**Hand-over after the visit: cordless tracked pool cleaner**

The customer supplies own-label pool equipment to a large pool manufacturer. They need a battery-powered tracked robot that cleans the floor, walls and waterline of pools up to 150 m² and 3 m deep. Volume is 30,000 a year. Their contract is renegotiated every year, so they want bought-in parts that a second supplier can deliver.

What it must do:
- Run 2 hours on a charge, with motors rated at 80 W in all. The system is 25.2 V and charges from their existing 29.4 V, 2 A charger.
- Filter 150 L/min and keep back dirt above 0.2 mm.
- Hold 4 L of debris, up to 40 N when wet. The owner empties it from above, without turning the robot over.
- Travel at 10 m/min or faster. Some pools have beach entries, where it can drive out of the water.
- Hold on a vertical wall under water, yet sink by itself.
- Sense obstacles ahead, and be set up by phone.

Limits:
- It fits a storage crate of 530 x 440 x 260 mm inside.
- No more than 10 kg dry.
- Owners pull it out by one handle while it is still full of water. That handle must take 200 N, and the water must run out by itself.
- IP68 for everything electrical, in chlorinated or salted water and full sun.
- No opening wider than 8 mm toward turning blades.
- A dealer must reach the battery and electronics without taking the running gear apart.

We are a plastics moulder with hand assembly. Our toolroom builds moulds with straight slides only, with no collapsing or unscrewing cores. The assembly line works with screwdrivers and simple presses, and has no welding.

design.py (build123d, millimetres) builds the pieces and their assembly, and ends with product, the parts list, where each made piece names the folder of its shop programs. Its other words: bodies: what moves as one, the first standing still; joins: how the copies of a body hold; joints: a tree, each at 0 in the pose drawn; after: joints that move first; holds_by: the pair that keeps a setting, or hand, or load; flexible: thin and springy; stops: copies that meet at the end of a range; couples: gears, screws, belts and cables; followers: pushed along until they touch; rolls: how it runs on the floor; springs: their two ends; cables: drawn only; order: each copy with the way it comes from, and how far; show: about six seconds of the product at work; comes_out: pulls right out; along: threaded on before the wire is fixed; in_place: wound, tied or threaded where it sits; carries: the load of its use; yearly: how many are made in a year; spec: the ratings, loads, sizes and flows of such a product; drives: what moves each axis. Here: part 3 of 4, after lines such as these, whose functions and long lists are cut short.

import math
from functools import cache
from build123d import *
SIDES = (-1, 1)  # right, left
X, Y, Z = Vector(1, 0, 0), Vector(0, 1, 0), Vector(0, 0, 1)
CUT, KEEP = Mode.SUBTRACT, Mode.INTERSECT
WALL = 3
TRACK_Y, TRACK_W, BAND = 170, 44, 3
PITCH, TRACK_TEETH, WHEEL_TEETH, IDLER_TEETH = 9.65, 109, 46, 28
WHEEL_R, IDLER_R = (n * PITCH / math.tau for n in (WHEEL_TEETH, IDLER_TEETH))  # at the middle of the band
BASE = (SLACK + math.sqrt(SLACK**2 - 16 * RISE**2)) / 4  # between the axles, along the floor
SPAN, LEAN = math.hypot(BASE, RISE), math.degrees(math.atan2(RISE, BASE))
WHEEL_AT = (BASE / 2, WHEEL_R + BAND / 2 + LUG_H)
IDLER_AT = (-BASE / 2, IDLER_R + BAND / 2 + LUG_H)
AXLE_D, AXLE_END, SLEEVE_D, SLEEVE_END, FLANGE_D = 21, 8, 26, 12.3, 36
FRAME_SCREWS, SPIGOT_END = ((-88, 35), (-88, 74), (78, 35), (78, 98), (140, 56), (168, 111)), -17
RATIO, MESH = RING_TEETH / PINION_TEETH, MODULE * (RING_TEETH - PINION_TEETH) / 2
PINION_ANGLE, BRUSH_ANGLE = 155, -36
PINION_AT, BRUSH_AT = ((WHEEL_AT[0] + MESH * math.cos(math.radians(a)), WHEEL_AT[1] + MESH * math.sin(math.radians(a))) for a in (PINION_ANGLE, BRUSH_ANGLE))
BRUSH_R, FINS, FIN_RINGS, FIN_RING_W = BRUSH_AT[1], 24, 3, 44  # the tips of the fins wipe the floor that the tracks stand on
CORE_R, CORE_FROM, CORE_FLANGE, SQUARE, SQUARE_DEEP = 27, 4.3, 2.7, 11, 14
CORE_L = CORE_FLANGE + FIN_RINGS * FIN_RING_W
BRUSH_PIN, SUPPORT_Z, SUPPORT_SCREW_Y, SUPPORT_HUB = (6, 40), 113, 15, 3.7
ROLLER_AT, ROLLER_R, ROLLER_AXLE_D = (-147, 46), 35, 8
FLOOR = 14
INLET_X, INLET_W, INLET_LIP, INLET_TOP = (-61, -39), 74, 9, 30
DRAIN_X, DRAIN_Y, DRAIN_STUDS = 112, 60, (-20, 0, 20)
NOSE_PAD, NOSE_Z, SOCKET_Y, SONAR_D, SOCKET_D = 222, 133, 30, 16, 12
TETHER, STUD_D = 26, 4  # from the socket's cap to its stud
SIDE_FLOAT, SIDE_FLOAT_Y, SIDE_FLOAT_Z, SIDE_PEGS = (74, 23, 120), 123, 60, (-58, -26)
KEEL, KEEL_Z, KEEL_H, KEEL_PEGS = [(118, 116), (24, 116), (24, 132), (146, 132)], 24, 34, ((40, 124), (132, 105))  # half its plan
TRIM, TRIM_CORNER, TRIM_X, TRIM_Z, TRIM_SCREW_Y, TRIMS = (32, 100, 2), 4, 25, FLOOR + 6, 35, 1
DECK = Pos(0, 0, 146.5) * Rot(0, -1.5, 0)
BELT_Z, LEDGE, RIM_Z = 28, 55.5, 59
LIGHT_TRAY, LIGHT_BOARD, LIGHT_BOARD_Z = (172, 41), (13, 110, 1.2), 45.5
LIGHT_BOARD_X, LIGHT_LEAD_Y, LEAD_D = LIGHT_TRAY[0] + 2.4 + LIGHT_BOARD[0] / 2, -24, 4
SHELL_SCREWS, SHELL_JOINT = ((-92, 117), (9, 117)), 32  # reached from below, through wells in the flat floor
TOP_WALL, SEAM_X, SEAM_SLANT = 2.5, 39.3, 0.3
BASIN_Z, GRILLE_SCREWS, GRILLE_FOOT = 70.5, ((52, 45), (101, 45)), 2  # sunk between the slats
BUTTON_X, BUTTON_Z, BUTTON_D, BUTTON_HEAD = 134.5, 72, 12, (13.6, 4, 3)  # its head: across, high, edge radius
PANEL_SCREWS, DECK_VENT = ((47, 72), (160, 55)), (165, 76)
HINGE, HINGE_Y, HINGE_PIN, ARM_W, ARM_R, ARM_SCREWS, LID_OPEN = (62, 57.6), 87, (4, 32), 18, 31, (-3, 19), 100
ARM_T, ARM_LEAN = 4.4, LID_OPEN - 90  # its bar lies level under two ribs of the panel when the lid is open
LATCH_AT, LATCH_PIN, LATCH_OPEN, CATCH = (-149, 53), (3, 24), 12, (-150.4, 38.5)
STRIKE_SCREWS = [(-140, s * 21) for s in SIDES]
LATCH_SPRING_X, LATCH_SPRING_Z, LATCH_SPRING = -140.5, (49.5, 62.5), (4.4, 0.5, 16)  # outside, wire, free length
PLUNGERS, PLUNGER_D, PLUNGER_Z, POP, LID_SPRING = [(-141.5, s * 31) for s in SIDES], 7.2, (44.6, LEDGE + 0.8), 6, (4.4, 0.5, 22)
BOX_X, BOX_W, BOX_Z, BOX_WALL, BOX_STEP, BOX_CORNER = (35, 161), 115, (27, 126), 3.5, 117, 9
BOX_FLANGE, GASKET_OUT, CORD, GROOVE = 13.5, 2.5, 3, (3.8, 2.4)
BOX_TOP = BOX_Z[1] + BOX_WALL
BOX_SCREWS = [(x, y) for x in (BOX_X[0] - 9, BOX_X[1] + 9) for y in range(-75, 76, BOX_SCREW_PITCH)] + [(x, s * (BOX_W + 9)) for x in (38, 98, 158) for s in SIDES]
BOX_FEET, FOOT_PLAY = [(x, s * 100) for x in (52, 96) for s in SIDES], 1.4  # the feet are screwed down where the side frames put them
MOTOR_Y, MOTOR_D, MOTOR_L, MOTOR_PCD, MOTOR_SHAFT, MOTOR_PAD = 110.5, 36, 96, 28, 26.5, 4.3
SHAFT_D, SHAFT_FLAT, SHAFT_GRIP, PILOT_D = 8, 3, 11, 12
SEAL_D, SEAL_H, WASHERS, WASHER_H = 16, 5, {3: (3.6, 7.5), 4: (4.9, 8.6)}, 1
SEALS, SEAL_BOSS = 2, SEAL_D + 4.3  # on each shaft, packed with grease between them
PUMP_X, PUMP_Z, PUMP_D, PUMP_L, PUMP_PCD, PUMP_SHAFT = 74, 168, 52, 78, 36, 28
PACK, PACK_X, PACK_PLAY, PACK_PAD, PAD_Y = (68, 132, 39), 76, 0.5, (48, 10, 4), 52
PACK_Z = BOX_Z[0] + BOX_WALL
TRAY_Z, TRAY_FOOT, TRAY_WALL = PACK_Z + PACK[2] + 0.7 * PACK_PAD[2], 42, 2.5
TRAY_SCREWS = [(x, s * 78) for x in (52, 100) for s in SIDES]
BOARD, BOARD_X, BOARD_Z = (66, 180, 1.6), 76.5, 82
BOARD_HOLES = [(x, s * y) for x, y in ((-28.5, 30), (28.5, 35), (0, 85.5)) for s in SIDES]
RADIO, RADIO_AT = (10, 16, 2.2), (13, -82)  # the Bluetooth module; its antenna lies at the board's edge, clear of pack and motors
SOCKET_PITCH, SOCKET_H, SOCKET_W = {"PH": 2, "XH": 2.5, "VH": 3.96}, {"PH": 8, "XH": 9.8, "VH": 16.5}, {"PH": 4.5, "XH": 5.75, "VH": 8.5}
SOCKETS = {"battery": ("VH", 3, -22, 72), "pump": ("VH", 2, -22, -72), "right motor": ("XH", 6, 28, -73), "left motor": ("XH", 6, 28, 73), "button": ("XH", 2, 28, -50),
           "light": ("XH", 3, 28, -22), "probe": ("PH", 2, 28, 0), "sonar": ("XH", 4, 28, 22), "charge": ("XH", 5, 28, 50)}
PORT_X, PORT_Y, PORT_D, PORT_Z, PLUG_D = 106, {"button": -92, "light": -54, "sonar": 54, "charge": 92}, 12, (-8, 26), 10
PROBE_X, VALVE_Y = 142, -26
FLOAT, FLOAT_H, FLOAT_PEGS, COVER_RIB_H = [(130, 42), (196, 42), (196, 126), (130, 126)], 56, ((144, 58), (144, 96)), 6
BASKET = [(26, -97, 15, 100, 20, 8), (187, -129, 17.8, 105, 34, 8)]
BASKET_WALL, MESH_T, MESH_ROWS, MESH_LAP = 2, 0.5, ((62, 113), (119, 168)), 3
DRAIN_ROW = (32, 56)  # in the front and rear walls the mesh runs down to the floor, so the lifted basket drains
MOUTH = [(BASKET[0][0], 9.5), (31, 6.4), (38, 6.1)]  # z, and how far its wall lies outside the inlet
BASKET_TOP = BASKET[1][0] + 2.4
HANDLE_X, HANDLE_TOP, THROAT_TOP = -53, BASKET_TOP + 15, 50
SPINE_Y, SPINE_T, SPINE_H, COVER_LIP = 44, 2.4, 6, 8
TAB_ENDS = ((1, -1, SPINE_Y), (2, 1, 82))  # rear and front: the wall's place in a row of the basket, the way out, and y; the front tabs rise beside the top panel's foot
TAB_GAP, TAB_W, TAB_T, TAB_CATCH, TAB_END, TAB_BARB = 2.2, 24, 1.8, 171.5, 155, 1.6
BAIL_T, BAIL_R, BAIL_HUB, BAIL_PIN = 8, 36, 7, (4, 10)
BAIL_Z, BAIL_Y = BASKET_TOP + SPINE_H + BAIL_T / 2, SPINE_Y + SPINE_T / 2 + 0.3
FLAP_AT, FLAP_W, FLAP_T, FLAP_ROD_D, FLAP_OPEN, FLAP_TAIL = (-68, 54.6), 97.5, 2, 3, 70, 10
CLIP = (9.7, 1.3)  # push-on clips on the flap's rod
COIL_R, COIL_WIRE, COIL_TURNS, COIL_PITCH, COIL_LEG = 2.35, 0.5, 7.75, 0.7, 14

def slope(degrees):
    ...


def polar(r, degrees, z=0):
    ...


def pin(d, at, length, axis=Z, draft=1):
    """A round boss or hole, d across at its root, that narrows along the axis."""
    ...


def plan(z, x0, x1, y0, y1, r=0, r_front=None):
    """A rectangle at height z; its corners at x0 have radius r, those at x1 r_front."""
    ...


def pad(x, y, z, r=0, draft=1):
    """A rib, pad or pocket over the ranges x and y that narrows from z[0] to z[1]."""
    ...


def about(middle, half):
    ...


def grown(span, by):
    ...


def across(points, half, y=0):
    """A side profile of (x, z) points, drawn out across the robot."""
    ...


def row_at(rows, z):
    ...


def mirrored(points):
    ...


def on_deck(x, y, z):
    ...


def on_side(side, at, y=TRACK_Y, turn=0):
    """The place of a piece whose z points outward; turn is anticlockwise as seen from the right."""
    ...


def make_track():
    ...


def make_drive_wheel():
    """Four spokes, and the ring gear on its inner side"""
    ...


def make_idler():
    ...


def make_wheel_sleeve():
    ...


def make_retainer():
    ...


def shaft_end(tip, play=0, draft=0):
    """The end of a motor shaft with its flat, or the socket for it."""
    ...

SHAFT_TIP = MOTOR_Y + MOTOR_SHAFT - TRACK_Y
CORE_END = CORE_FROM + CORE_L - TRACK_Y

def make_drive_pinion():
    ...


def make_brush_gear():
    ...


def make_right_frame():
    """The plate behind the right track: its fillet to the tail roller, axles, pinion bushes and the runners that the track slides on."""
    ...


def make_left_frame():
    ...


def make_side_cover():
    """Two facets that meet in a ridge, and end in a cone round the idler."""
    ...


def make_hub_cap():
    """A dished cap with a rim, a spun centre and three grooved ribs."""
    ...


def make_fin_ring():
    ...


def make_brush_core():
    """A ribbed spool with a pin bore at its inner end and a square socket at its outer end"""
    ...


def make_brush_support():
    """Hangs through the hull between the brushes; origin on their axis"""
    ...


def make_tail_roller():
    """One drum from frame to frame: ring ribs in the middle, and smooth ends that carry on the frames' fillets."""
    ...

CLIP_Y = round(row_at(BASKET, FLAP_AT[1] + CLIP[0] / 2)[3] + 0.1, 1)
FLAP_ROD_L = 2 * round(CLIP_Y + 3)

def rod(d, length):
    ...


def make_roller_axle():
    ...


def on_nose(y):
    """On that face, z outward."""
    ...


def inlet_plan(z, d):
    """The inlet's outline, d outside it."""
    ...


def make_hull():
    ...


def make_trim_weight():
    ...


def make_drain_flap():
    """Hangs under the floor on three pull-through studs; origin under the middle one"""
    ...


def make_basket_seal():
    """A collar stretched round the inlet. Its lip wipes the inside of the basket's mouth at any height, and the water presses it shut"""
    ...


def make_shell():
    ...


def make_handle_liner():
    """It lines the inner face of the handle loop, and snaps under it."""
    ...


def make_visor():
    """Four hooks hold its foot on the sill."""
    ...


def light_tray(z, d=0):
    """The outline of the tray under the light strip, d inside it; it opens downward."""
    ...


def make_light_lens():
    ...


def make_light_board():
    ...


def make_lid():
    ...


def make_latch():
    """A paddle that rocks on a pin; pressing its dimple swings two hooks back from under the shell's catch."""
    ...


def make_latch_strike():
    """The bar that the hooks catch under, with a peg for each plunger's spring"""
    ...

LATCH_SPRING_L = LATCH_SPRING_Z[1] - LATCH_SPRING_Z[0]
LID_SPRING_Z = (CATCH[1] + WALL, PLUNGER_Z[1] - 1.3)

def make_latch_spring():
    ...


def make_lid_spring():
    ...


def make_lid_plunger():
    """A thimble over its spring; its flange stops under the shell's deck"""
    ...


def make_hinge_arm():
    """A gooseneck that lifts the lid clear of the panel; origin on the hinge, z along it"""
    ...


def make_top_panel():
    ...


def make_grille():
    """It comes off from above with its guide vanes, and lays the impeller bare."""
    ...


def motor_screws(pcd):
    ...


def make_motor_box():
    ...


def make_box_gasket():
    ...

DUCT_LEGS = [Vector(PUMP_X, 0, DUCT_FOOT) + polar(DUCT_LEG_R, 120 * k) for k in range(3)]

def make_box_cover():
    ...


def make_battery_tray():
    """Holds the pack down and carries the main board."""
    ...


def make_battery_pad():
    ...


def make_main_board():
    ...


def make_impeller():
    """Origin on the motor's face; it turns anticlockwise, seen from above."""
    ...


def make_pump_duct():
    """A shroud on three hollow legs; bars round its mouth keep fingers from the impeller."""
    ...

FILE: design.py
def make_front_float():
    """Origin at half its height; it is pushed on two pegs of the box's cover, and turned over for the right side."""
    with BuildPart() as block:
        with BuildSketch() as section:
            Polygon(*FLOAT, align=None)
            fillet(section.vertices().group_by(Axis.X)[-1].sort_by(Axis.Y)[-1], 56)
            fillet([v for v in section.vertices() if (round(v.X), round(v.Y)) in FLOAT], 8)
        extrude(amount=FLOAT_H / 2, both=True, taper=1.5)
        add([pin(7, (x, y, s * FLOAT_H / 2), FLOAT_H / 2, Z * -s) for x, y in FLOAT_PEGS for s in SIDES], mode=CUT)
    return block.part


def make_side_float():
    """It stands beside the basket on two pegs."""
    with BuildPart() as block:
        add(pad(about(0, SIDE_FLOAT[0] / 2), about(0, SIDE_FLOAT[1] / 2), (0, SIDE_FLOAT[2]), 5, 1))
        fillet(block.edges().group_by(Axis.Z)[-1], 2)
        add([pin(3.6, (x - sum(SIDE_PEGS) / 2, 0, 0), 21) for x in SIDE_PEGS], mode=CUT)
    return block.part


def make_keel_float():
    """It lies on four pegs under the gearmotors, with an arm along each side of the sealed unit."""
    with BuildPart() as block:
        with BuildSketch() as section:
            Polygon(*[(x, -y) for x, y in KEEL], *KEEL[::-1], align=None)
            fillet(section.vertices(), 4)
        extrude(amount=KEEL_H, dir=Z, taper=1)
        fillet(block.edges().group_by(Axis.Z)[-1], 2)
        add([pin(3.6, (x, y, 0), 21) for x, y in mirrored(KEEL_PEGS)], mode=CUT)
    return block.part


# The filter basket

def basket_plan(z, d=0):
    _, x0, x1, w, rear, front = row_at(BASKET, z)
    return plan(z, x0 + d, x1 - d, d - w, w - d, rear - d, front - d)


def basket_wall(which):
    """The inner face of a wall (0 front, 1 left, 2 rear, 3 right), z into the basket, and the straight run at a height."""
    def run(z):
        _, x0, x1, w, rear, front = row_at(BASKET, z)
        d = BASKET_WALL
        return [[Vector(x1 - d, s * (w - front), z) for s in SIDES], [Vector(x, w - d, z) for x in (x1 - front, x0 + rear)],
                [Vector(x0 + d, -s * (w - rear), z) for s in SIDES], [Vector(x, d - w, z) for x in (x0 + rear, x1 - front)]][which]
    (a, b), (c, _) = run(MESH_ROWS[0][0]), run(MESH_ROWS[-1][1])
    face = Plane(origin=(a + b) / 2, x_dir=a - b, z_dir=(c - a).cross(b - a))
    return face, lambda z: [face.to_local_coords(p) for p in run(z)[::-1]]


def mesh_rows(which):
    return MESH_ROWS if which % 2 else (DRAIN_ROW, *MESH_ROWS)


def mesh_corners(which):
    _, run = basket_wall(which)
    (a, b), (d, c) = run(mesh_rows(which)[0][0] - MESH_LAP), run(MESH_ROWS[-1][1] + MESH_LAP)
    return [(p.X + way, p.Y) for p, way in ((a, 1), (b, -1), (c, -1), (d, 1))]


def basket_windows(which):
    """Drawn out level, the way the mould's slide leaves."""
    (face, run), columns, out = basket_wall(which), (4, 2, 3, 2)[which], polar(1, 90 * which)
    def corner(z, k, bar):
        a, b = run(z)
        a, b = a + X * (MESH_LAP - 1), b - X * (MESH_LAP - 1)
        return face.from_local_coords(a + (b - a) * (k / columns) + X * bar) - out * 0.2
    return [Solid.extrude(Face(Wire.make_polygon([corner(z0, k, 2.5), corner(z0, k + 1, -2.5), corner(z1, k + 1, -2.5), corner(z1, k, 2.5)])), out * 6) for z0, z1 in mesh_rows(which) for k in range(columns)]


def make_basket():
    (low, *_), (rim, *_) = BASKET
    (x, z), turn = FLAP_AT, math.radians(FLAP_OPEN)
    stop = x + (z - THROAT_TOP - 9 * math.cos(turn)) / math.sin(turn)  # the open flap's tail meets this edge
    with BuildPart() as basket:
        add(Solid.make_loft([basket_plan(low), basket_plan(rim)], True))
        add(Solid.make_loft([basket_plan(low + BASKET_WALL, BASKET_WALL), basket_plan(rim + 1, BASKET_WALL)], True), mode=CUT)
        add(Solid.make_loft([basket_plan(rim, -2), basket_plan(rim - 2.2, -2)], True) - Solid.make_loft([basket_plan(rim + 1, 1), basket_plan(rim - 3, 1)], True))
        roof = MOUTH[-1][0]
        add(Solid.make_loft([inlet_plan(h + rise, d + BASKET_WALL) for (h, d), rise in zip(MOUTH, (1, 1, BASKET_WALL))], True))
        add(pad(grown(INLET_X, BASKET_WALL + 0.4), about(0, INLET_W + BASKET_WALL + 0.4), (roof + 1, THROAT_TOP), 6.4))
        add([Solid.make_loft([inlet_plan(*row) for row in MOUTH], True), pad(INLET_X, about(0, INLET_W), (roof, THROAT_TOP), 4)], mode=CUT)
        add([pad((stop, stop + 10), about(s * 88, 0.8), (z - 9, low + 1), draft=-1) for s in SIDES])
        add(pad((x + COIL_R + COIL_WIRE / 2 - 0.25, INLET_X[0] - 1), about(0, 5), (roof + 1, THROAT_TOP - 3)))
        add([basket_wall(which)[0] * Solid.extrude(Face(Wire.make_polygon([(*p, -MESH_T) for p in mesh_corners(which)])), Z) for which in range(4)], mode=CUT)  # the mesh lies flush
        add([window for which in range(4) for window in basket_windows(which)], mode=CUT)
        for end, way, aside in TAB_ENDS:  # ribs that end in barbs for the cover's tabs
            edge, tip = BASKET[1][end] + way * 2, BASKET[1][end] + way * (TAB_GAP + TAB_BARB)
            for y in [s * aside + k * 5 for s in SIDES for k in (-1, 0, 1)]:
                add(Solid.make_loft([plan(h, *sorted((edge + way * out, row_at(BASKET, h)[end] - way)), *about(y, half)) for h, out, half in ((rim - 2, 0, 0.95), (TAB_CATCH, 0.15, 0.8))], True))
                add(across([(edge - way, TAB_CATCH), (tip, TAB_CATCH), (tip, TAB_CATCH + 0.6), (edge - way, TAB_CATCH + 5.4)], 0.7, y))
        add(pin(FLAP_ROD_D + 0.2, (x, -110, z), 220, Y, 0), mode=CUT)
    return basket.part


def mesh_panel(corners):
    with BuildPart() as panel:
        with BuildSketch():
            Polygon(*corners, align=None)
        extrude(amount=MESH_T)
    return panel.part


TOP_MESH = (*about(HANDLE_X, 51), 84)


def make_front_mesh():
    return mesh_panel(mesh_corners(0))


def make_side_mesh():
    return mesh_panel(mesh_corners(1))


def make_rear_mesh():
    return mesh_panel(mesh_corners(2))

def make_top_mesh():
    x0, x1, w = TOP_MESH
    return mesh_panel([(x0 - MESH_LAP, -w - MESH_LAP), (x1 + MESH_LAP, -w - MESH_LAP), (x1 + MESH_LAP, w + MESH_LAP), (x0 - MESH_LAP, w + MESH_LAP)])


def mesh_place(which):
    """The right wall takes the left wall's panel, turned over."""
    face = Location(basket_wall(which)[0])
    return face * (Rot(0, 180, 0) if which == 3 else Pos(0, 0, -MESH_T))


def tab_window(x, way, y):
    return pad((x + way * 5, x - way), about(y, 7), (TAB_CATCH - 0.2, TAB_CATCH + 5.5), draft=0)


def make_basket_cover():
    rim, top, (x0, x1, w) = BASKET[1][0], BASKET_TOP, TOP_MESH
    row = lambda z, d: Pos(0, 0, z - rim) * basket_plan(rim, d)
    rear, front, ridge = BASKET[1][1] - 1, BASKET[1][2] + 1, top + SPINE_H
    with BuildPart() as cover:
        add(Solid.make_loft([row(rim, -2), row(ridge - 1, -1.87)], True))
        add(Solid.make_loft([row(top, 0.3), row(ridge - 1, 0.2)], True), mode=CUT)
        hem = rim - COVER_LIP
        add(Solid.make_loft([basket_plan(z, BASKET_WALL + 0.3) for z in (rim, hem)], True))
        add(Solid.make_loft([Pos(0, 0, z - hem) * basket_plan(hem, BASKET_WALL + d) for z, d in ((hem, 1.7), (rim, 1.85))], True), mode=CUT)
        add([pad(x, (s * a, s * b), (top, rim), 2, 0) for x in ((x0, HANDLE_X - 8), (HANDLE_X + 8, x1)) for a, b in ((3, SPINE_Y - 4), (SPINE_Y + 4, w)) for s in SIDES], mode=CUT)
        add(pad(about(HANDLE_X, 1.1), about(0, BASKET[1][3] + 1), (top, ridge - 1)))
        for y in (-SPINE_Y, SPINE_Y):
            # a spine carries the bail, and runs from a rear tab to the front edge
            rows = ((top, rear, front), (ridge, rear + 0.2, front - 0.2)), ((ridge, *about(HANDLE_X, BAIL_R - 2)), (HANDLE_TOP, *about(HANDLE_X, 7)))
            add([Solid.make_loft([plan(z, a, b, *about(y, SPINE_T / 2 - (z - top) * slope(0.6))) for z, a, b in pair], True) for pair in rows])
            for end, way, aside in TAB_ENDS:
                x, tab_y = BASKET[1][end] + way * TAB_GAP, math.copysign(aside, y)
                add(pad((x + way * (TAB_T + 0.4), BASKET[1][end] + way), about(tab_y, TAB_W / 2 + 0.4), (rim, top)))
                add(Solid.make_loft([plan(z, *grown(sorted((x, x + way * TAB_T)), more), *about(tab_y, TAB_W / 2 + more)) for z, more in ((rim, 0.17), (TAB_END, -0.17))], True))
                add(tab_window(x, way, tab_y), mode=CUT)
        add(pin(BAIL_PIN[0] + 0.3, (HANDLE_X, -BAIL_Y, BAIL_Z), 2 * BAIL_Y, Y, 0), mode=CUT)
    return cover.part


def make_basket_bail():
    """Origin on its hinge. Raised, it leaves 45 by 90 for the hand; it folds either way on to the cover's spines."""
    outer, half = BAIL_Y + WALL, BAIL_T / 2
    with BuildPart() as bail:
        for up in SIDES:
            add([pad((-BAIL_R - WALL, 0), (s * BAIL_Y, s * outer), (0, up * half)) for s in SIDES])
            add([pad((-BAIL_R - WALL, -BAIL_R), about(0, outer), (0, up * half)), pad((-BAIL_R - 11, -BAIL_R - 1), about(0, outer), (0, up * 1.3), 1)])
        add([pin(BAIL_T + 0.4, (0, s * BAIL_Y, 0), BAIL_HUB, Y * s, 0) for s in SIDES])
        add(pin(BAIL_PIN[0], (0, -60, 0), 120, Y, 0), mode=CUT)
        add([pin(BAIL_PIN[0] + 1, (0, s * (BAIL_Y + BAIL_HUB), 0), 0.6, Y * -s, 45) for s in SIDES], mode=CUT)
    return bail.part


def make_inlet_flap():
    """Origin on its hinge."""
    low, reach = THROAT_TOP - FLAP_AT[1], INLET_X[1] + 4 - FLAP_AT[0]
    with BuildPart() as flap:
        add(pad((4.2, reach), about(0, FLAP_W), (low, low + FLAP_T), 2))
        for s in SIDES:
            add(pad((-FLAP_TAIL, 8), (s * 80, s * FLAP_W), (low, low + FLAP_T), 1))
            add([pad(about(0, 3.3), (s * (FLAP_W - 12), s * (FLAP_W - 0.2)), (low + 1, 0)), pin(6.4, (0, s * (FLAP_W - 11.8), 0), 11.4, Y * s, 0)])
        add([pad((5, reach - 2), about(y, 0.7), (low + FLAP_T, low + FLAP_T + 2.5)) for y in (-66, -34, *about(-COIL_TURNS * COIL_PITCH / 2, 1.8), 34, 66)])  # the spring's leg lies between the middle two
        add([pad(about(x, 0.85), about(0, FLAP_W - 2), (low + FLAP_T, low + FLAP_T + 6)) for x in (COIL_LEG + 2.5, reach - 2.5)])
        add(pin(FLAP_ROD_D + 0.25, (0, -100, 0), 200, Y, 0), mode=CUT)
    return flap.part


def make_flap_rod():
    return rod(FLAP_ROD_D, FLAP_ROD_L)


def make_flap_spring():
    """Origin on the rod, z along it; one leg hangs down the throat, the other lies on the flap."""
    long = COIL_TURNS * COIL_PITCH
    with BuildPart() as spring:
        with BuildSketch(Plane.XY.offset(-long / 2 - COIL_WIRE / 2)):
            Circle(COIL_R + COIL_WIRE / 2)
            Circle(COIL_R - COIL_WIRE / 2, mode=CUT)
        extrude(amount=long + COIL_WIRE)
        add([pin(COIL_WIRE - 0.02, (COIL_R, 0, -long / 2 + 0.02), COIL_LEG, -Y, 0), pin(COIL_WIRE - 0.02, (0, -COIL_R, long / 2 - 0.02), COIL_LEG, X, 0)])
    return spring.part


# Bought parts, and what is fitted with them

def turned(*points):
    with BuildPart() as part:
        with BuildSketch(Plane.XZ):
            Polygon(*points, align=None)
        revolve(axis=Axis.Z)
    return part.part


def tapping_screw(d, length):
    head, high = {2.9: (5.5, 2.4), 3.5: (6.6, 2.9), 4.2: (8, 3.5)}[d]
    return turned((0, -length), (d / 10, -length), (d / 2, 0.8 * d - length), (d / 2, 0), (head / 2, 0), (head / 2, 0.55 * high), (head / 3, high), (0, high))


def machine_screw(d, length):
    head, high = {3: (5.6, 2.4), 4: (8, 3.1)}[d]
    return turned((0, -length), (d / 2 - 0.4, -length), (d / 2, 0.4 - length), (d / 2, 0), (head / 2, 0), (head / 2, 0.45 * high), (0.3 * head, high), (0, high))


def ring(bore, d, high):
    return turned((bore / 2, 0), (d / 2, 0), (d / 2, high), (bore / 2, high))


def dowel(d, length):
    return turned((0, 0), (0.4 * d, 0), (d / 2, d / 10), (d / 2, length - d / 10), (0.4 * d, length), (0, length))


def hexagon(flats, z, high, bore):
    with BuildPart() as nut:
        with BuildSketch(Plane.XY.offset(z)):
            RegularPolygon(flats / 2, 6, major_radius=False)
            Circle(bore / 2, mode=CUT)
        extrude(amount=high)
    return nut.part


def motor_case(steps, pcd, screw):
    """Its face on z = 0; steps are (diameter, length from the face)."""
    with BuildPart() as case:
        add([pin(d, (0, 0, 0), length, -Z, 0) for d, length in steps] + [pin(PILOT_D, (0, 0, 0), 2, Z, 0)])
        add([pin(SHAFT_D + 0.06, (0, 0, 2), 14, -Z, 0)] + [pin(screw, p, 8, -Z, 0) for p in motor_screws(pcd)], mode=CUT)
    return case.part


def motor_shaft(length):
    with BuildPart() as shaft:
        add([pin(SHAFT_D, (0, 0, -11.9), 11.9 + length - SHAFT_GRIP, Z, 0), shaft_end(length)])
        add(pin(4, (0, 0, length), 10, -Z, 0), mode=CUT)
    return shaft.part


def make_gearmotor():
    return motor_case([(MOTOR_D, 34), (MOTOR_D - 1, MOTOR_L - 10), (MOTOR_D - 6, MOTOR_L)], MOTOR_PCD, 3)


def make_pump_motor():
    return motor_case([(PUMP_D, PUMP_L - 4), (18, PUMP_L)], PUMP_PCD, 4)


def make_lip_seal():
    """As it is sold: its ribbed jacket is larger than the bore, and its lip smaller than the shaft."""
    a, b = SHAFT_D / 2, SEAL_D / 2
    jacket = [point for z in (1, 2.5, 4) for point in ((b, z - 0.5), (b + 0.2, z), (b, z + 0.5))]
    return turned((a + 0.8, 0), (b, 0), *jacket, (b, SEAL_H), (b - 1.2, SEAL_H), (b - 1.2, 1.4), (a + 1.6, 1.4), (a + 1.6, 4), (a + 0.3, 4), (a - 0.25, 3.4))


def make_battery():
    with BuildPart() as pack:
        Box(*PACK, align=(Align.CENTER, Align.CENTER, Align.MIN))
        fillet(pack.edges().filter_by(Axis.X), 8)
    return pack.part


def make_port():
    """A bulkhead socket with its plug screwed on, drawn as one"""
    low, high = PORT_Z
    with BuildPart() as port:
        add(turned((0, low), (PORT_D / 2, low), (PORT_D / 2, 3), (4, 3), (4, 7), (PLUG_D / 2, 7), (PLUG_D / 2, 16), (4.5, 16), (4.2, high - 3), (3, high), (0, high)))
        add(hexagon(15, 0, 3.5, 11))
    return port.part


def make_rod_clip():
    a, b = FLAP_ROD_D / 2, CLIP[0] / 2
    return turned((a, CLIP[1]), (a, CLIP[1] - 0.25), (b - 1.5, 0), (b, 0), (b, 0.2), (b - 1.4, 0.2))


def make_water_probe():
    """A ridge between its electrodes sheds the drop that would bridge them."""
    with BuildPart() as probe:
        add([pin(PORT_D, (0, 0, 0), 11, -Z, 0), hexagon(15, 0, 5, 8), pin(PORT_D, (0, 0, 0), 7, Z, 0)])
        add([pin(2, (0, s * 4.2, 7), 4, Z, 0) for s in SIDES] + [pad(about(0, 5.6), about(0, 1.5), (7, 15), draft=7)])
    return probe.part


def make_relief_valve():
    with BuildPart() as valve:
        add([pin(PORT_D, (0, 0, 0), -PORT_Z[0], -Z, 0), hexagon(15, 0, 4, 8), pin(14, (0, 0, 0), 8, Z, 0)])
    return valve.part


def panel_unit(d, length, head):
    """A threaded body behind z = 0, with a head given as (radius, height) points."""
    return turned((0, -length), (d / 2, -length), (d / 2, 0), *head, (0, head[-1][1]))


def make_button():
    with BuildPart() as button:
        add([pin(BUTTON_D, (0, 0, 0), 16, -Z, 0), pin(BUTTON_HEAD[0], (0, 0, 0), BUTTON_HEAD[1], Z, 0)])
        fillet(button.edges().group_by(Axis.Z)[-1], BUTTON_HEAD[2])
    return button.part


def make_sonar():
    return panel_unit(SONAR_D, 18, [(11, 0), (11, 3), (10, 4), (8, 4), (8, 3.6)])


def make_charge_socket():
    with BuildPart() as socket:
        add(panel_unit(SOCKET_D, 18, [(8, 0), (8, 2), (4.6, 2), (4.6, 4), (5.3, 4), (5.3, 5.3), (4.8, 6)]))
        add(pin(7, (0, 0, 6), 8, -Z, 0), mode=CUT)
        add([pin(1.5, (0, s * 1.8, -2), 6, Z, 0) for s in SIDES])
    return socket.part


def make_socket_cap():
    """A bead holds it behind the socket's collar, and a strap with a pull-through stud keeps it on the hull"""
    with BuildPart() as cap:
        with BuildSketch(Plane.XZ):
            Polygon((5.2, 2), (7.5, 2), (7.3, 8), (0, 8), (0, 6), (5.1, 6), (5.1, 4), (4.6, 4), (4.6, 2.8), align=None)
        revolve(axis=Axis.Z)
        add([pad((6, 14), about(0, 4), (8, 6.2), 2), pad(about(0, 2), (6, TETHER), (8, 6.8))])
        with Locations((0, TETHER)):
            add([pin(STUD_D + 2.4, (0, 0, 0), 8, Z, 0), pin(STUD_D, (0, 0, 0), WALL, -Z, 0), pin(STUD_D + 1.4, (0, 0, -WALL), 3.5, -Z, 25)])
    return cap.part


def make_potting():
    with BuildPart() as resin:
        add(light_tray((LIGHT_TRAY[1] - 1, LEDGE - WALL - 1.8), 1.82) & pad((160, 200), about(0, 80), (LIGHT_TRAY[1] + 0.5, LIGHT_BOARD_Z), draft=0))
        add(pin(LEAD_D, (LIGHT_BOARD_X, LIGHT_LEAD_Y, 30), 20, Z, 0), mode=CUT)
    return resin.part


def connector(series, poles):
    """A JST header with its plug in it; the row runs along y."""
    wide, long = SOCKET_W[series], SOCKET_PITCH[series] * (poles - 1) + 4.9
    with BuildPart() as plug:
        Box(wide, long, 0.7 * SOCKET_H[series], align=(Align.CENTER, Align.CENTER, Align.MIN))
        Box(wide - 1.6, long - 1.6, SOCKET_H[series], align=(Align.CENTER, Align.CENTER, Align.MIN))
    return plug.part


def make_bluetooth_module():
    with BuildPart() as module:
        Box(*RADIO, align=(Align.CENTER, Align.CENTER, Align.MIN))
    return module.part


def sockets(series, poles):
    return [Pos(BOARD_X + x, y, BOARD_Z + BOARD[2]) for kind, n, x, y in SOCKETS.values() if (kind, n) == (series, poles)]


def lead_end(name):
    series, _, x, y = SOCKETS[name]
    return BOARD_X + x, y, BOARD_Z + BOARD[2] + SOCKET_H[series]


# How the wheels stand so that all teeth mesh
WHEEL_TURN = 12 * 360 / WHEEL_TEETH - 90
IDLER_TURN = 90 + 2 * LEAN + math.degrees(-(WHEEL_R * math.radians(180 + 2 * LEAN) + BASE) % PITCH / IDLER_R)
PINION_TURN, BRUSH_TURN = (a - (a - WHEEL_TURN) * RATIO for a in (PINION_ANGLE, BRUSH_ANGLE))
HINGE_AT, LATCH_PIVOT = on_deck(HINGE[0], 0, HINGE[1]), on_deck(LATCH_AT[0], 0, LATCH_AT[1])
PUMP = Pos(PUMP_X, 0, PUMP_Z)
SIDE_PLANE = Rot(90, 0, 0)  # x forward, y up

if __name__ == "__main__":
    wheels = [on_side(s, WHEEL_AT, turn=WHEEL_TURN) for s in SIDES]
    axles = [on_side(s, at) for s in SIDES for at in (WHEEL_AT, IDLER_AT)]
    pinions = [on_side(s, PINION_AT, turn=PINION_TURN) for s in SIDES]
    brushes = [on_side(s, BRUSH_AT, turn=BRUSH_TURN) for s in SIDES]
    cores = [on_side(s, BRUSH_AT, CORE_FROM, BRUSH_TURN) for s in SIDES]
    motors = [on_side(s, PINION_AT, MOTOR_Y) for s in SIDES]
    face_screws = [motor * Pos(p + Z * MOTOR_PAD) for motor in motors for p in motor_screws(MOTOR_PCD)]
    pump_screws = [PUMP * Pos(p + Z * BOX_WALL) for p in motor_screws(PUMP_PCD)]
    ports = {name: Pos(PORT_X, y, BOX_TOP) for name, y in PORT_Y.items()} | {"probe": Pos(PROBE_X, 0, BOX_TOP), "valve": Pos(PROBE_X, VALVE_Y, BOX_TOP)}
    seal_seats = [motor * Pos(0, 0, MOTOR_PAD) for motor in motors] + [PUMP * Pos(0, 0, BOX_WALL)]
    flap_hinge, up = Pos(FLAP_AT[0], 0, FLAP_AT[1]), Rot(180, 0, 0)
    nose_wall = -WALL / math.cos(math.radians(3))

    track, wheel, idler, sleeve, retainer = make_track(), make_drive_wheel(), make_idler(), make_wheel_sleeve(), make_retainer()
    side_cover, hub_cap, pinion, brush_gear = make_side_cover(), make_hub_cap(), make_drive_pinion(), make_brush_gear()
    core, fin_ring, trim_weight, drain_flap, arm = make_brush_core(), make_fin_ring(), make_trim_weight(), make_drain_flap(), make_hinge_arm()
    front_float, side_float, side_mesh, cushion, clip = make_front_float(), make_side_float(), make_side_mesh(), make_battery_pad(), make_rod_clip()
    plunger, lid_spring = make_lid_plunger(), make_lid_spring()
    gearmotor, gearmotor_shaft, lip_seal, port, locknut = make_gearmotor(), motor_shaft(MOTOR_SHAFT), make_lip_seal(), make_port(), hexagon(15, 0, 4, PORT_D)
    small, middle, large, short = tapping_screw(2.9, 9.5), tapping_screw(3.5, 12), tapping_screw(4.2, 16), tapping_screw(4.2, 13)
    m3, m4, washer3, washer4, hinge_pin = machine_screw(3, 10), machine_screw(4, 10), ring(*WASHERS[3], WASHER_H), ring(*WASHERS[4], WASHER_H), dowel(*HINGE_PIN)

    assembly = Compound(children=[
        Pos() * make_hull(),  # Hull-1
        on_side(-1, WHEEL_AT) * make_right_frame(),  # Right frame-1
        on_side(1, WHEEL_AT) * make_left_frame(),  # Left frame-1
        *[on_side(s, at, TRACK_Y + SPIGOT_END + WALL) * large for s in SIDES for at in FRAME_SCREWS],  # Frame screw
        *[Pos(DRAIN_X, s * DRAIN_Y, FLOOR) * drain_flap for s in SIDES],  # Drain flap
        Pos() * make_basket_seal(),  # Basket seal-1
        *[Pos(sum(SIDE_PEGS) / 2, s * SIDE_FLOAT_Y, SIDE_FLOAT_Z) * side_float for s in SIDES],  # Side float
        Pos(0, 0, KEEL_Z) * make_keel_float(),  # Keel float-1
        *[Pos(TRIM_X, 0, TRIM_Z - (k + 1) * TRIM[2]) * trim_weight for k in range(TRIMS)],  # Trim weight
        *[Pos(TRIM_X, s * TRIM_SCREW_Y, TRIM_Z - TRIMS * TRIM[2]) * up * middle for s in SIDES],  # Trim screw
        on_nose(0) * make_sonar(),  # Obstacle sensor-1
        on_nose(0) * Pos(0, 0, nose_wall - 4) * hexagon(19, 0, 4, SONAR_D),  # Sensor nut-1
        on_nose(SOCKET_Y) * make_charge_socket(),  # Charge socket-1
        on_nose(SOCKET_Y) * Pos(0, 0, nose_wall - 4) * locknut,  # Socket nut-1
        on_nose(SOCKET_Y) * make_socket_cap(),  # Socket cap-1

        *[on_side(-1, WHEEL_AT, -s * TRACK_Y, LEAN) * track for s in SIDES],  # Track
        *[place * wheel for place in wheels],  # Drive wheel
        *[place * hub_cap for place in wheels],  # Hub cap
        *[on_side(s, IDLER_AT, turn=IDLER_TURN) * idler for s in SIDES],  # Idler
        *[place * sleeve for place in axles],  # Wheel sleeve
        *[place * retainer for place in axles],  # Retainer
        *[place * Pos(0, 0, AXLE_END + WALL) * large for place in axles],  # Axle screw
        *[on_side(s, WHEEL_AT, turn=LEAN) * side_cover for s in SIDES],  # Side cover
        *[place * pinion for place in pinions],  # Drive pinion
        *[place * Pos(0, 0, SHAFT_TIP + WALL) * m4 for place in pinions],  # Pinion screw
        *[place * brush_gear for place in brushes],  # Brush gear
        *[place * Pos(0, 0, CORE_END - SQUARE_DEEP + WALL) * middle for place in brushes],  # Brush screw
        *[place * core for place in cores],  # Brush core
        *[place * Pos(0, 0, CORE_FLANGE + (k + 0.5) * FIN_RING_W) * fin_ring for place in cores for k in range(FIN_RINGS)],  # Fin ring
        Pos(BRUSH_AT[0], 0, BRUSH_AT[1]) * make_brush_support(),  # Brush support-1
        *[Pos(BRUSH_AT[0], s * SUPPORT_SCREW_Y, SUPPORT_Z + WALL) * middle for s in SIDES],  # Support screw
        on_side(1, BRUSH_AT, -BRUSH_PIN[1] / 2) * dowel(*BRUSH_PIN),  # Brush pin-1
        on_side(1, ROLLER_AT, 0) * make_tail_roller(),  # Tail roller-1
        on_side(1, ROLLER_AT, 0) * make_roller_axle(),  # Roller axle-1

        Pos() * make_motor_box(),  # Motor box-1
        *[Pos(x, y, FLOOR) * up * short for x, y in BOX_FEET],  # Foot screw
        *[place * gearmotor for place in motors],  # Gearmotor
        *[on_side(s, PINION_AT, MOTOR_Y, PINION_TURN) * gearmotor_shaft for s in SIDES],  # Gearmotor shaft
        *[place * Pos(0, 0, k * SEAL_H) * lip_seal for k in range(SEALS) for place in seal_seats],  # Lip seal
        *[place * washer3 for place in face_screws],  # Motor washer
        *[place * Pos(0, 0, WASHER_H) * m3 for place in face_screws],  # Motor screw
        Pos(PACK_X, 0, PACK_Z) * make_battery(),  # Battery pack-1
        *[Pos(PACK_X, s * PAD_Y, PACK_Z + PACK[2]) * cushion for s in SIDES],  # Battery pad
        Pos() * make_battery_tray(),  # Battery tray-1
        *[Pos(x, y, TRAY_FOOT + TRAY_WALL) * middle for x, y in TRAY_SCREWS],  # Tray screw
        Pos(BOARD_X, 0, BOARD_Z) * make_main_board(),  # Main board-1
        Pos(BOARD_X + RADIO_AT[0], RADIO_AT[1], BOARD_Z + BOARD[2]) * make_bluetooth_module(),  # Bluetooth module-1
        *[Pos(BOARD_X + x, y, BOARD_Z + BOARD[2]) * small for x, y in BOARD_HOLES],  # Board screw
        *[place * connector("VH", 3) for place in sockets("VH", 3)],  # Battery connector
        *[place * connector("VH", 2) for place in sockets("VH", 2)],  # Pump connector
        *[place * connector("XH", 6) for place in sockets("XH", 6)],  # Motor connector
        *[place * connector("XH", 4) for place in sockets("XH", 4)],  # Sensor connector
        *[place * connector("XH", 3) for place in sockets("XH", 3)],  # Light connector
        *[place * connector("XH", 2) for place in sockets("XH", 2)],  # Two-pole connector
        *[place * connector("PH", 2) for place in sockets("PH", 2)],  # Probe connector
        *[place * connector("XH", 5) for place in sockets("XH", 5)],  # Charge connector
        Pos(0, 0, BOX_Z[1] - GROOVE[1] + CORD / 2) * make_box_gasket(),  # Box gasket-1
        Pos() * make_box_cover(),  # Box cover-1
        *[Pos(x, y, BOX_TOP) * middle for x, y in BOX_SCREWS],  # Cover screw
        ports["sonar"] * port,  # Bulkhead connector-1
        ports["button"] * port,  # Button bulkhead-1
        ports["light"] * port,  # Light bulkhead-1
        ports["charge"] * port,  # Charge bulkhead-1
        ports["valve"] * make_relief_valve(),  # Relief valve-1
        ports["probe"] * make_water_probe(),  # Water probe-1
        *[place * Pos(0, 0, -BOX_WALL - 4) * locknut for place in ports.values()],  # Locknut
        PUMP * make_pump_motor(),  # Pump motor-1
        PUMP * motor_shaft(PUMP_SHAFT),  # Pump shaft-1
        *[place * washer4 for place in pump_screws],  # Pump washer
        *[place * Pos(0, 0, WASHER_H) * m4 for place in pump_screws],  # Pump screw
        PUMP * make_impeller(),  # Impeller-1
        PUMP * Pos(0, 0, PUMP_SHAFT + WALL) * m4,  # Impeller screw-1
        Pos() * make_pump_duct(),  # Pump duct-1
        *[Pos(p + Z * 2.5) * middle for p in DUCT_LEGS],  # Duct screw
        *[Pos(0, 0, BOX_TOP + COVER_RIB_H + FLOAT_H / 2) * turn * front_float for turn in (up, Rot())],  # Front float

        Pos() * make_basket(),  # Basket-1
        mesh_place(0) * make_front_mesh(),  # Front mesh-1
        mesh_place(2) * make_rear_mesh(),  # Rear mesh-1
        *[mesh_place(which) * side_mesh for which in (3, 1)],  # Side mesh
        Pos() * make_basket_cover(),  # Basket cover-1
        Pos(0, 0, BASKET[1][0] - MESH_T) * make_top_mesh(),  # Top mesh-1
        Pos(HANDLE_X, 0, BAIL_Z) * make_basket_bail(),  # Basket bail-1
        *[on_side(s, (HANDLE_X, BAIL_Z), BAIL_Y + BAIL_HUB - BAIL_PIN[1]) * dowel(*BAIL_PIN) for s in SIDES],  # Bail pin
        flap_hinge * make_inlet_flap(),  # Inlet flap-1
        flap_hinge * SIDE_PLANE * make_flap_rod(),  # Flap rod-1
        *[on_side(s, FLAP_AT, CLIP_Y) * clip for s in SIDES],  # Rod clip
        flap_hinge * SIDE_PLANE * make_flap_spring(),  # Flap spring-1

        DECK * make_shell(),  # Shell-1
        *[DECK * Pos(x, y, SHELL_JOINT - WALL) * up * large for x, y in mirrored(SHELL_SCREWS)],  # Shell screw
        DECK * make_handle_liner(),  # Handle liner-1
        DECK * make_visor(),  # Visor-1
        DECK * make_light_lens(),  # Light lens-1
        DECK * Pos(LIGHT_BOARD_X, 0, LIGHT_BOARD_Z) * make_light_board(),  # Light board-1
        DECK * make_potting(),  # Potting-1
        DECK * make_top_panel(),  # Top panel-1
        *[DECK * Pos(x, y, LEDGE - WALL) * up * middle for x, y in mirrored(PANEL_SCREWS)],  # Panel screw
        DECK * make_grille(),  # Grille-1
        *[DECK * Pos(x, y, BASIN_Z + GRILLE_FOOT) * small for x, y in mirrored(GRILLE_SCREWS)],  # Grille screw
        DECK * Pos(BUTTON_X, 0, BUTTON_Z) * make_button(),  # Power button-1
        DECK * Pos(BUTTON_X, 0, BUTTON_Z - TOP_WALL - 3) * hexagon(14, 0, 3, BUTTON_D),  # Button nut-1
        DECK * make_lid(),  # Lid-1
        *[DECK * Pos(HINGE[0], s * HINGE_Y, HINGE[1]) * SIDE_PLANE * arm for s in SIDES],  # Hinge arm
        *[DECK * on_side(1, HINGE, s * HINGE_Y - HINGE_PIN[1] / 2) * hinge_pin for s in SIDES],  # Hinge pin
        *[DECK * Pos(x, s * HINGE_Y, LEDGE - ARM_T) * up * tapping_screw(2.9, 13) for s in SIDES for x in ARM_SCREWS],  # Arm screw
        DECK * make_latch(),  # Latch-1
        DECK * on_side(1, LATCH_AT, -LATCH_PIN[1] / 2) * dowel(*LATCH_PIN),  # Latch pin-1
        DECK * Pos(LATCH_SPRING_X, 0, LATCH_SPRING_Z[0]) * make_latch_spring(),  # Latch spring-1
        DECK * make_latch_strike(),  # Latch strike-1
        *[DECK * Pos(x, y, CATCH[1]) * up * small for x, y in STRIKE_SCREWS],  # Strike screw
        *[DECK * Pos(at) * plunger for at in PLUNGERS],  # Lid plunger
        *[DECK * Pos(*at, LID_SPRING_Z[0]) * lid_spring for at in PLUNGERS],  # Lid spring
    ])


def made(material, finish, *names):
    return {name: {"folder": name.lower().replace(" ", "_"), "material": material, "finish": finish} for name in names}


def stainless(size, *names):
    return {name: {"bought": size, "material": "stainless steel 316", "finish": "stainless steel"} for name in names}


def bought(what, material, finish, grams, *threads):
    return {"bought": what, "material": material, "finish": finish, "grams": grams, **({"threads": list(threads)} if threads else {})}


def thread(male, d, pitch, start, length):
    return {"male": male, "d": d, "pitch": pitch, "from": list(start), "to": list(Vector(start) + Z * length)}


def copies(name, last, first=1):
    return [f"{name}-{n}" for n in range(first, last + 1)]


def put(names, way=Z, travel=40, **more):
    return {"put": [names] if isinstance(names, str) else names, "from": list(way), "travel": travel, **more}


def cable(d, *points, finish="black rubber"):
    return {"d": d, "finish": finish, "through": [["frame", list(at), list(Vector(way).normalized())] for at, way in points]}


def pigtail(name, back, aside, r=9):
    """From the board up to a connector in the cover, with a hairpin of slack so that the cover lifts off."""
    plug, port = Vector(lead_end(name)), Vector(PORT_X, PORT_Y[name], BOX_TOP + PORT_Z[0])
    out, rise = Vector(back, aside).normalized(), port.Z - plug.Z - 2 * r
    tip, half = (plug + port) / 2 + (back, aside), Z.cross(out) * math.copysign(r, aside) + Z * rise / 2
    return cable(3, (plug, Z), (plug + (out + Z) * r, out), (tip - out * 10 - half, out), (tip, half), (tip - out * 10 + half, -out), (port + (out - Z) * r, -out), (port, Z))


def plugged(name):
    return (PORT_X, PORT_Y[name], BOX_TOP + PORT_Z[1]), Z


def coiled(x, y, z, r=14, drop=6):
    """One turn of slack, which begins and ends along +x."""
    return [(Vector(x, y + r, z - drop * k / 4) + polar(r, 90 * k - 90), polar(1, 90 * k, -drop / (math.tau * r))) for k in range(5)]


def nose_lead(y):
    return (on_nose(y) * Pos(0, 0, -18)).position, X


BLACK, BLUE, GLOSS = "#1c1c1e plastic", "#1b86d8 plastic", "#77797c plastic"
GEARMOTOR = "DC gear motor 36 mm, 24 V 15 W, 27:1, 126 rpm, 0.7 N m, with Hall encoder"
PUMP_MOTOR = "DC motor 52 mm, 24 V 50 W, 3000 rpm, 0.16 N m"
HANDS = [(1, "right", -1), (2, "left", 1)]
DECK_UP = on_deck(0, 0, 1) - on_deck(0, 0, 0)
NOSE_OUT = (on_nose(0) * Pos(0, 0, 1)).position - on_nose(0).position
SOLDERED = ["Bluetooth module-1", "Battery connector-1", "Pump connector-1", *copies("Motor connector", 2), "Sensor connector-1", "Light connector-1", "Two-pole connector-1", "Probe connector-1", "Charge connector-1"]
BULKHEADS = {"Button bulkhead": 2, "Light bulkhead": 3, "Bulkhead connector": 4, "Charge bulkhead": 5}  # poles
MESHES = ["Front mesh-1", "Rear mesh-1", *copies("Side mesh", 2)]


def axis(name, at, way=Y, on="frame", **more):
    return {"name": name, "type": "hinge", "on": on, "moves": name, "at": list(at), "axis": list(way), **more}


product = {
    "name": "Cordless tracked pool cleaner",
    "yearly": 30000,
    "pieces": {
        **made("ABS", BLACK, "Hull", "Right frame", "Left frame", "Shell", "Side cover", "Hub cap", "Grille", "Tail roller", "Brush core", "Pump duct", "Battery tray"),
        **made("ABS", GLOSS, "Lid", "Top panel"),
        **made("ABS", BLUE, "Handle liner"),
        **made("PC", "#0c0d10 plastic", "Visor"),
        **made("PC", "#5fe07a plastic", "Light lens"),
        **made("acetal (POM)", "#55aef0 plastic", "Latch"),
        **made("acetal (POM)", BLACK, "Drive wheel", "Idler", "Brush support", "Latch strike", "Inlet flap", "Lid plunger"),
        **made("acetal (POM)", "white plastic", "Drive pinion", "Brush gear", "Wheel sleeve", "Retainer", "Basket bail"),
        **made("PA6-GF30", BLACK, "Impeller"),
        **made("PBT-GF30", BLACK, "Hinge arm"),
        **made("PP-GF30", "dark grey plastic", "Motor box", "Box cover"),
        **made("PP", "white plastic", "Basket", "Basket cover"),
        **made("PVC", BLUE, "Fin ring"),  # a soft, plasticised grade
        **made("TPU", BLUE, "Track"),
        **made("silicone", "black rubber", "Box gasket", "Basket seal", "Drain flap", "Socket cap"),
        **made("foam", "dark grey plastic", "Front float", "Side float", "Keel float", "Battery pad"),  # the floats are of a stiff closed-cell foam, the pads of a soft one
        **made("fabric", "light grey plastic", "Front mesh", "Rear mesh", "Side mesh", "Top mesh"),  # open nylon filter mesh of 150 microns, drawn as a closed sheet
        **made("stainless steel 316", "stainless steel", "Roller axle", "Flap rod", "Trim weight"),
        **made("stainless steel 304", "stainless steel", "Latch spring", "Lid spring"),
        "Flap spring": {**made("stainless spring steel 301", "stainless steel", "Flap spring")["Flap spring"], "flexible": True},
        **made("FR4", "green plastic", "Main board", "Light board"),
        **stainless("TAPPING 4.2x16", "Frame screw", "Axle screw", "Shell screw"),
        **stainless("TAPPING 4.2x13", "Foot screw"),
        **stainless("TAPPING 3.5x12", "Brush screw", "Support screw", "Tray screw", "Cover screw", "Duct screw", "Panel screw", "Trim screw"),
        **stainless("TAPPING 2.9x9.5", "Board screw", "Grille screw", "Strike screw"),
        **stainless("TAPPING 2.9x13", "Arm screw"),
        # the machine screws have a nylon locking patch, which their names leave out
        **stainless("ISO7045 M4x10", "Pinion screw", "Pump screw", "Impeller screw"),
        **stainless("ISO7045 M3x10", "Motor screw"),

        # the grooves raise ridges 0.2 to 0.3 over the diameter, which bite in the plastic; the pins are drawn plain
        **stainless("grooved pin ISO 8745, {} x {}, knurled by three taper grooves".format(*BAIL_PIN), "Bail pin"),
        **stainless("grooved pin ISO 8742, {} x {}, knurled by three centre grooves".format(*HINGE_PIN), "Hinge pin"),
        **stainless("grooved pin ISO 8745, {} x {}, knurled by three taper grooves".format(*LATCH_PIN), "Latch pin"),
        **stainless("ISO2338 {}x{}".format(*BRUSH_PIN), "Brush pin"),
        **stainless(f"push-on retaining clip for a {FLAP_ROD_D} mm shaft", "Rod clip"),
        **stainless("bonded sealing washer M3, stainless with FKM lip", "Motor washer"),
        **stainless("bonded sealing washer M4, stainless with FKM lip", "Pump washer"),
        "Gearmotor": bought(GEARMOTOR, "steel", "zinc steel", 480, *[thread(False, 3, 0.5, p, -8) for p in motor_screws(MOTOR_PCD)]),
        "Gearmotor shaft": bought(GEARMOTOR, "stainless steel 316", "stainless steel", 13, thread(False, 4, 0.7, Z * MOTOR_SHAFT, -10)),
        "Pump motor": bought(PUMP_MOTOR, "steel", "zinc steel", 680, *[thread(False, 4, 0.7, p, -8) for p in motor_screws(PUMP_PCD)]),
        "Pump shaft": bought(PUMP_MOTOR, "stainless steel 316", "stainless steel", 14, thread(False, 4, 0.7, Z * PUMP_SHAFT, -10)),
        "Lip seal": bought("rotary shaft seal 8x16x5, FKM, stainless spring", "rubber FKM", "black rubber", 2),
        "Battery pack": bought("lithium-ion battery pack 7S2P 18650, 25.2 V 7.0 Ah, with protection board and thermistor", "PVC", "blue plastic", 762),
        **{name: bought(f"{poles}-pole bulkhead connector M12x1.5 with sealing ring and keyed M8 screw-on plug, 30 V 3 A, IP68", "PA6", BLACK, 9, thread(True, PORT_D, 1.5, (0, 0, 0), PORT_Z[0]))
           for name, poles in BULKHEADS.items()},
        "Relief valve": bought("pressure relief valve M12x1.5 with sealing ring, opens outward at 0.7 bar, IP68", "PA6", BLACK, 4, thread(True, PORT_D, 1.5, (0, 0, 0), PORT_Z[0])),
        "Water probe": bought("two-electrode water sensor M12x1.5 with sealing ring, IP68", "PA6", BLACK, 8, thread(True, PORT_D, 1.5, (0, 0, 0), -11)),
        **dict.fromkeys(("Locknut", "Socket nut"), bought("gland locknut M12x1.5", "PA6", BLACK, 1, thread(False, PORT_D, 1.5, (0, 0, 0), 4))),
        "Obstacle sensor": bought("underwater ultrasonic distance sensor M16x1, 3.3 V, serial, IP68", "PA6", BLACK, 18, thread(True, SONAR_D, 1, (0, 0, 0), -14)),
        "Sensor nut": bought("panel nut M16x1", "PA6", BLACK, 1, thread(False, SONAR_D, 1, (0, 0, 0), 4)),
        "Charge socket": bought("two-pin charge socket M12x1.5, 30 V 3 A, IP68", "PA6", BLACK, 8, thread(True, SOCKET_D, 1.5, (0, 0, 0), -14)),
        "Power button": bought("latching push button switch M12x0.75, 36 V 2 A, IP68, with potted lead", "PA6", BLACK, 7, thread(True, BUTTON_D, 0.75, (0, 0, 0), -10)),
        "Button nut": bought("panel nut M12x0.75", "PA6", BLACK, 1, thread(False, BUTTON_D, 0.75, (0, 0, 0), 3)),
        "Potting": bought("clear polyurethane potting resin", "resin", "clear", 20),  # it fills the whole tray, but is drawn only up to the board
        "Bluetooth module": bought("Bluetooth Low Energy module {} x {} x {}, 3.3 V, serial, with antenna".format(*RADIO), "FR4", "green plastic", 1),
        # only the headers are soldered; each is drawn as one piece with its plug
        **{name: bought(f"JST {series} connector, {poles} poles, header and keyed plug", "PA6", "white plastic", 1) for name, series, poles in (
            ("Battery connector", "VH", 3), ("Pump connector", "VH", 2), ("Motor connector", "XH", 6), ("Sensor connector", "XH", 4), ("Light connector", "XH", 3), ("Two-pole connector", "XH", 2),
            ("Probe connector", "PH", 2), ("Charge connector", "XH", 5))},
    },
    "bodies": {
        "frame": ["Hull-1"],  # the tracks count to it, though they run round their wheels
        **{f"{hand} {body}": names for n, hand, _ in HANDS for body, names in (
            ("wheel", [f"Drive wheel-{n}", f"Hub cap-{n}"]), ("idler", [f"Idler-{n}"]),
            ("pinion", [f"Drive pinion-{n}", f"Gearmotor shaft-{n}", f"Pinion screw-{n}"]),
            ("brush", [f"Brush core-{n}", f"Brush gear-{n}", f"Brush screw-{n}", *copies("Fin ring", FIN_RINGS * n, FIN_RINGS * (n - 1) + 1)]))},
        "roller": ["Tail roller-1"],
        "impeller": ["Impeller-1", "Pump shaft-1", "Impeller screw-1"],
        "lid": ["Lid-1", *copies("Hinge arm", 2), *copies("Hinge pin", 2), *copies("Arm screw", 4), "Latch pin-1", "Latch spring-1"],
        "latch": ["Latch-1"],
        "basket": ["Basket-1", *MESHES, "Basket cover-1", "Top mesh-1", "Flap rod-1", *copies("Rod clip", 2), "Flap spring-1"],
        "flap": ["Inlet flap-1"],
        "bail": ["Basket bail-1", *copies("Bail pin", 2)],
        **{f"{hand} plunger": [f"Lid plunger-{n}"] for n, hand, _ in HANDS},
    },
    "joins": [
        *[join for n, hand, _ in HANDS for join in (
            [f"Hub cap-{n}", f"Drive wheel-{n}", "snap"], [f"Side cover-{n}", f"{hand.title()} frame-1", "snap"], [f"Drain flap-{n}", "Hull-1", "snap"], [f"Bail pin-{n}", "Basket bail-1", "press"],
            [f"Hinge pin-{n}", f"Hinge arm-{n}", "press"], [f"Front float-{n}", "Box cover-1", "press"], [f"Side float-{n}", "Hull-1", "press"],
            [f"Rod clip-{n}", "Flap rod-1", "clamp"], [f"Battery pad-{n}", "Battery pack-1", "glue"])],
        *[[name, f"Brush core-{k // FIN_RINGS + 1}", "snap"] for k, name in enumerate(copies("Fin ring", 2 * FIN_RINGS))],
        *[[name, host, "press"] for name, host in zip(copies("Lip seal", 3 * SEALS), ["Motor box-1", "Motor box-1", "Box cover-1"] * SEALS)],
        ["Keel float-1", "Hull-1", "press"], ["Latch pin-1", "Lid-1", "press"], ["Socket cap-1", "Charge socket-1", "snap"], ["Socket cap-1", "Hull-1", "snap"],
        ["Basket seal-1", "Hull-1", "press"],  # it is stretched on
        ["Handle liner-1", "Shell-1", "snap"], ["Visor-1", "Shell-1", "snap"], ["Basket cover-1", "Basket-1", "snap"], ["Light lens-1", "Shell-1", "glue"],
        ["Potting-1", "Light lens-1", "glue"], ["Light board-1", "Potting-1", "glue"],  # the resin is cast round the board
        *[["Basket-1", name, "overmould"] for name in MESHES], ["Basket cover-1", "Top mesh-1", "overmould"],
        *[[name, "Main board-1", "solder"] for name in SOLDERED],
    ],
    "joints": [
        *[axis(f"{hand} {body}", (at[0], s * y, at[1])) for _, hand, s in HANDS for body, at, y in (
            ("wheel", WHEEL_AT, TRACK_Y), ("idler", IDLER_AT, TRACK_Y), ("pinion", PINION_AT, MOTOR_Y), ("brush", BRUSH_AT, CORE_L / 2))],
        axis("roller", (ROLLER_AT[0], 0, ROLLER_AT[1])),
        axis("impeller", PUMP.position, Z),
        axis("lid", HINGE_AT, range=[0, LID_OPEN], after={"latch": LATCH_OPEN}, holds_by="hand"),
        axis("latch", LATCH_PIVOT, on="lid", range=[0, LATCH_OPEN]),
        # the latch is pressed only to free the lid, and has sprung back when the basket is lifted
        {"name": "basket", "type": "slide", "on": "frame", "moves": "basket", "at": [sum(INLET_X) / 2, 0, BASKET[0][0]], "axis": list(Z), "range": [0, 200], "after": {"latch": LATCH_OPEN, "lid": LID_OPEN}, "comes_out": True, "holds_by": "hand"},
        axis("flap", (FLAP_AT[0], 0, FLAP_AT[1]), -Y, on="basket", range=[0, FLAP_OPEN], holds_by="load"),
        axis("bail", (HANDLE_X, 0, BAIL_Z), on="basket", range=[0, 180], after={"latch": LATCH_OPEN, "lid": LID_OPEN}, holds_by="hand"),
        *[{"name": f"{hand} plunger", "type": "slide", "on": "frame", "moves": f"{hand} plunger", "at": list(on_deck(*PLUNGERS[n - 1], LEDGE)), "axis": list(DECK_UP),
           "range": [LID_SPRING_Z[0] - PLUNGER_Z[0], POP]} for n, hand, _ in HANDS],
    ],
    "stops": [
        {"joint": "lid", "at": 0, "between": ["Lid-1", "Shell-1"]}, {"joint": "lid", "at": LID_OPEN, "between": ["Hinge arm-1", "Top panel-1"]},
        {"joint": "latch", "at": 0, "between": ["Latch-1", "Lid-1"]}, {"joint": "latch", "at": LATCH_OPEN, "between": ["Latch-1", "Lid-1"]},
        {"joint": "flap", "at": 0, "between": ["Inlet flap-1", "Basket-1"]}, {"joint": "flap", "at": FLAP_OPEN, "between": ["Inlet flap-1", "Basket-1"]},
        {"joint": "basket", "at": 0, "between": ["Basket-1", "Hull-1"]},
        *[{"joint": "bail", "at": at, "between": ["Basket bail-1", "Basket cover-1"]} for at in (0, 180)],
        *[{"joint": f"{hand} plunger", "at": POP, "between": [f"Lid plunger-{n}", "Shell-1"]} for n, hand, _ in HANDS],
    ],
    "followers": [{"joint": f"{hand} plunger", "between": [f"Lid plunger-{n}", "Lid-1"], "toward": 1} for n, hand, _ in HANDS],
    "couples": [couple for n, hand, _ in HANDS for couple in (
        {"follows": f"{hand} pinion", "drive": f"{hand} wheel", "ratio": RATIO, "between": [f"Drive pinion-{n}", f"Drive wheel-{n}"]},
        {"follows": f"{hand} brush", "drive": f"{hand} wheel", "ratio": RATIO, "between": [f"Brush gear-{n}", f"Drive wheel-{n}"]},
        {"follows": f"{hand} idler", "drive": f"{hand} wheel", "between": [f"Idler-{n}", f"Drive wheel-{n}"], "belt": f"Track-{n}"})],
    "drives": [
        *[{"joint": f"{hand} wheel", "by": [f"Gearmotor-{n}", f"Gearmotor shaft-{n}"], "rated": 2.9, "peak": 6, "speed": 165} for n, hand, _ in HANDS],
        {"joint": "impeller", "by": ["Pump motor-1", "Pump shaft-1"], "rated": 0.16, "peak": 0.35, "speed": 18000},
    ],
    "springs": [
        {"copy": "Latch spring-1", "from": ["lid", on_deck(LATCH_SPRING_X, 0, LATCH_SPRING_Z[0])], "to": ["latch", on_deck(LATCH_SPRING_X, 0, LATCH_SPRING_Z[0] + LATCH_SPRING_L)]},
        *[{"copy": f"Lid spring-{n}", "from": ["frame", on_deck(*PLUNGERS[n - 1], LID_SPRING_Z[0])], "to": [f"{hand} plunger", on_deck(*PLUNGERS[n - 1], LID_SPRING_Z[1])]} for n, hand, _ in HANDS],
        {"copy": "Flap spring-1", "from": ["basket", [FLAP_AT[0] + COIL_R, COIL_TURNS * COIL_PITCH / 2, FLAP_AT[1] - COIL_LEG]], "to": ["flap", [FLAP_AT[0] + COIL_LEG, -COIL_TURNS * COIL_PITCH / 2, FLAP_AT[1] - COIL_R]]},
    ],
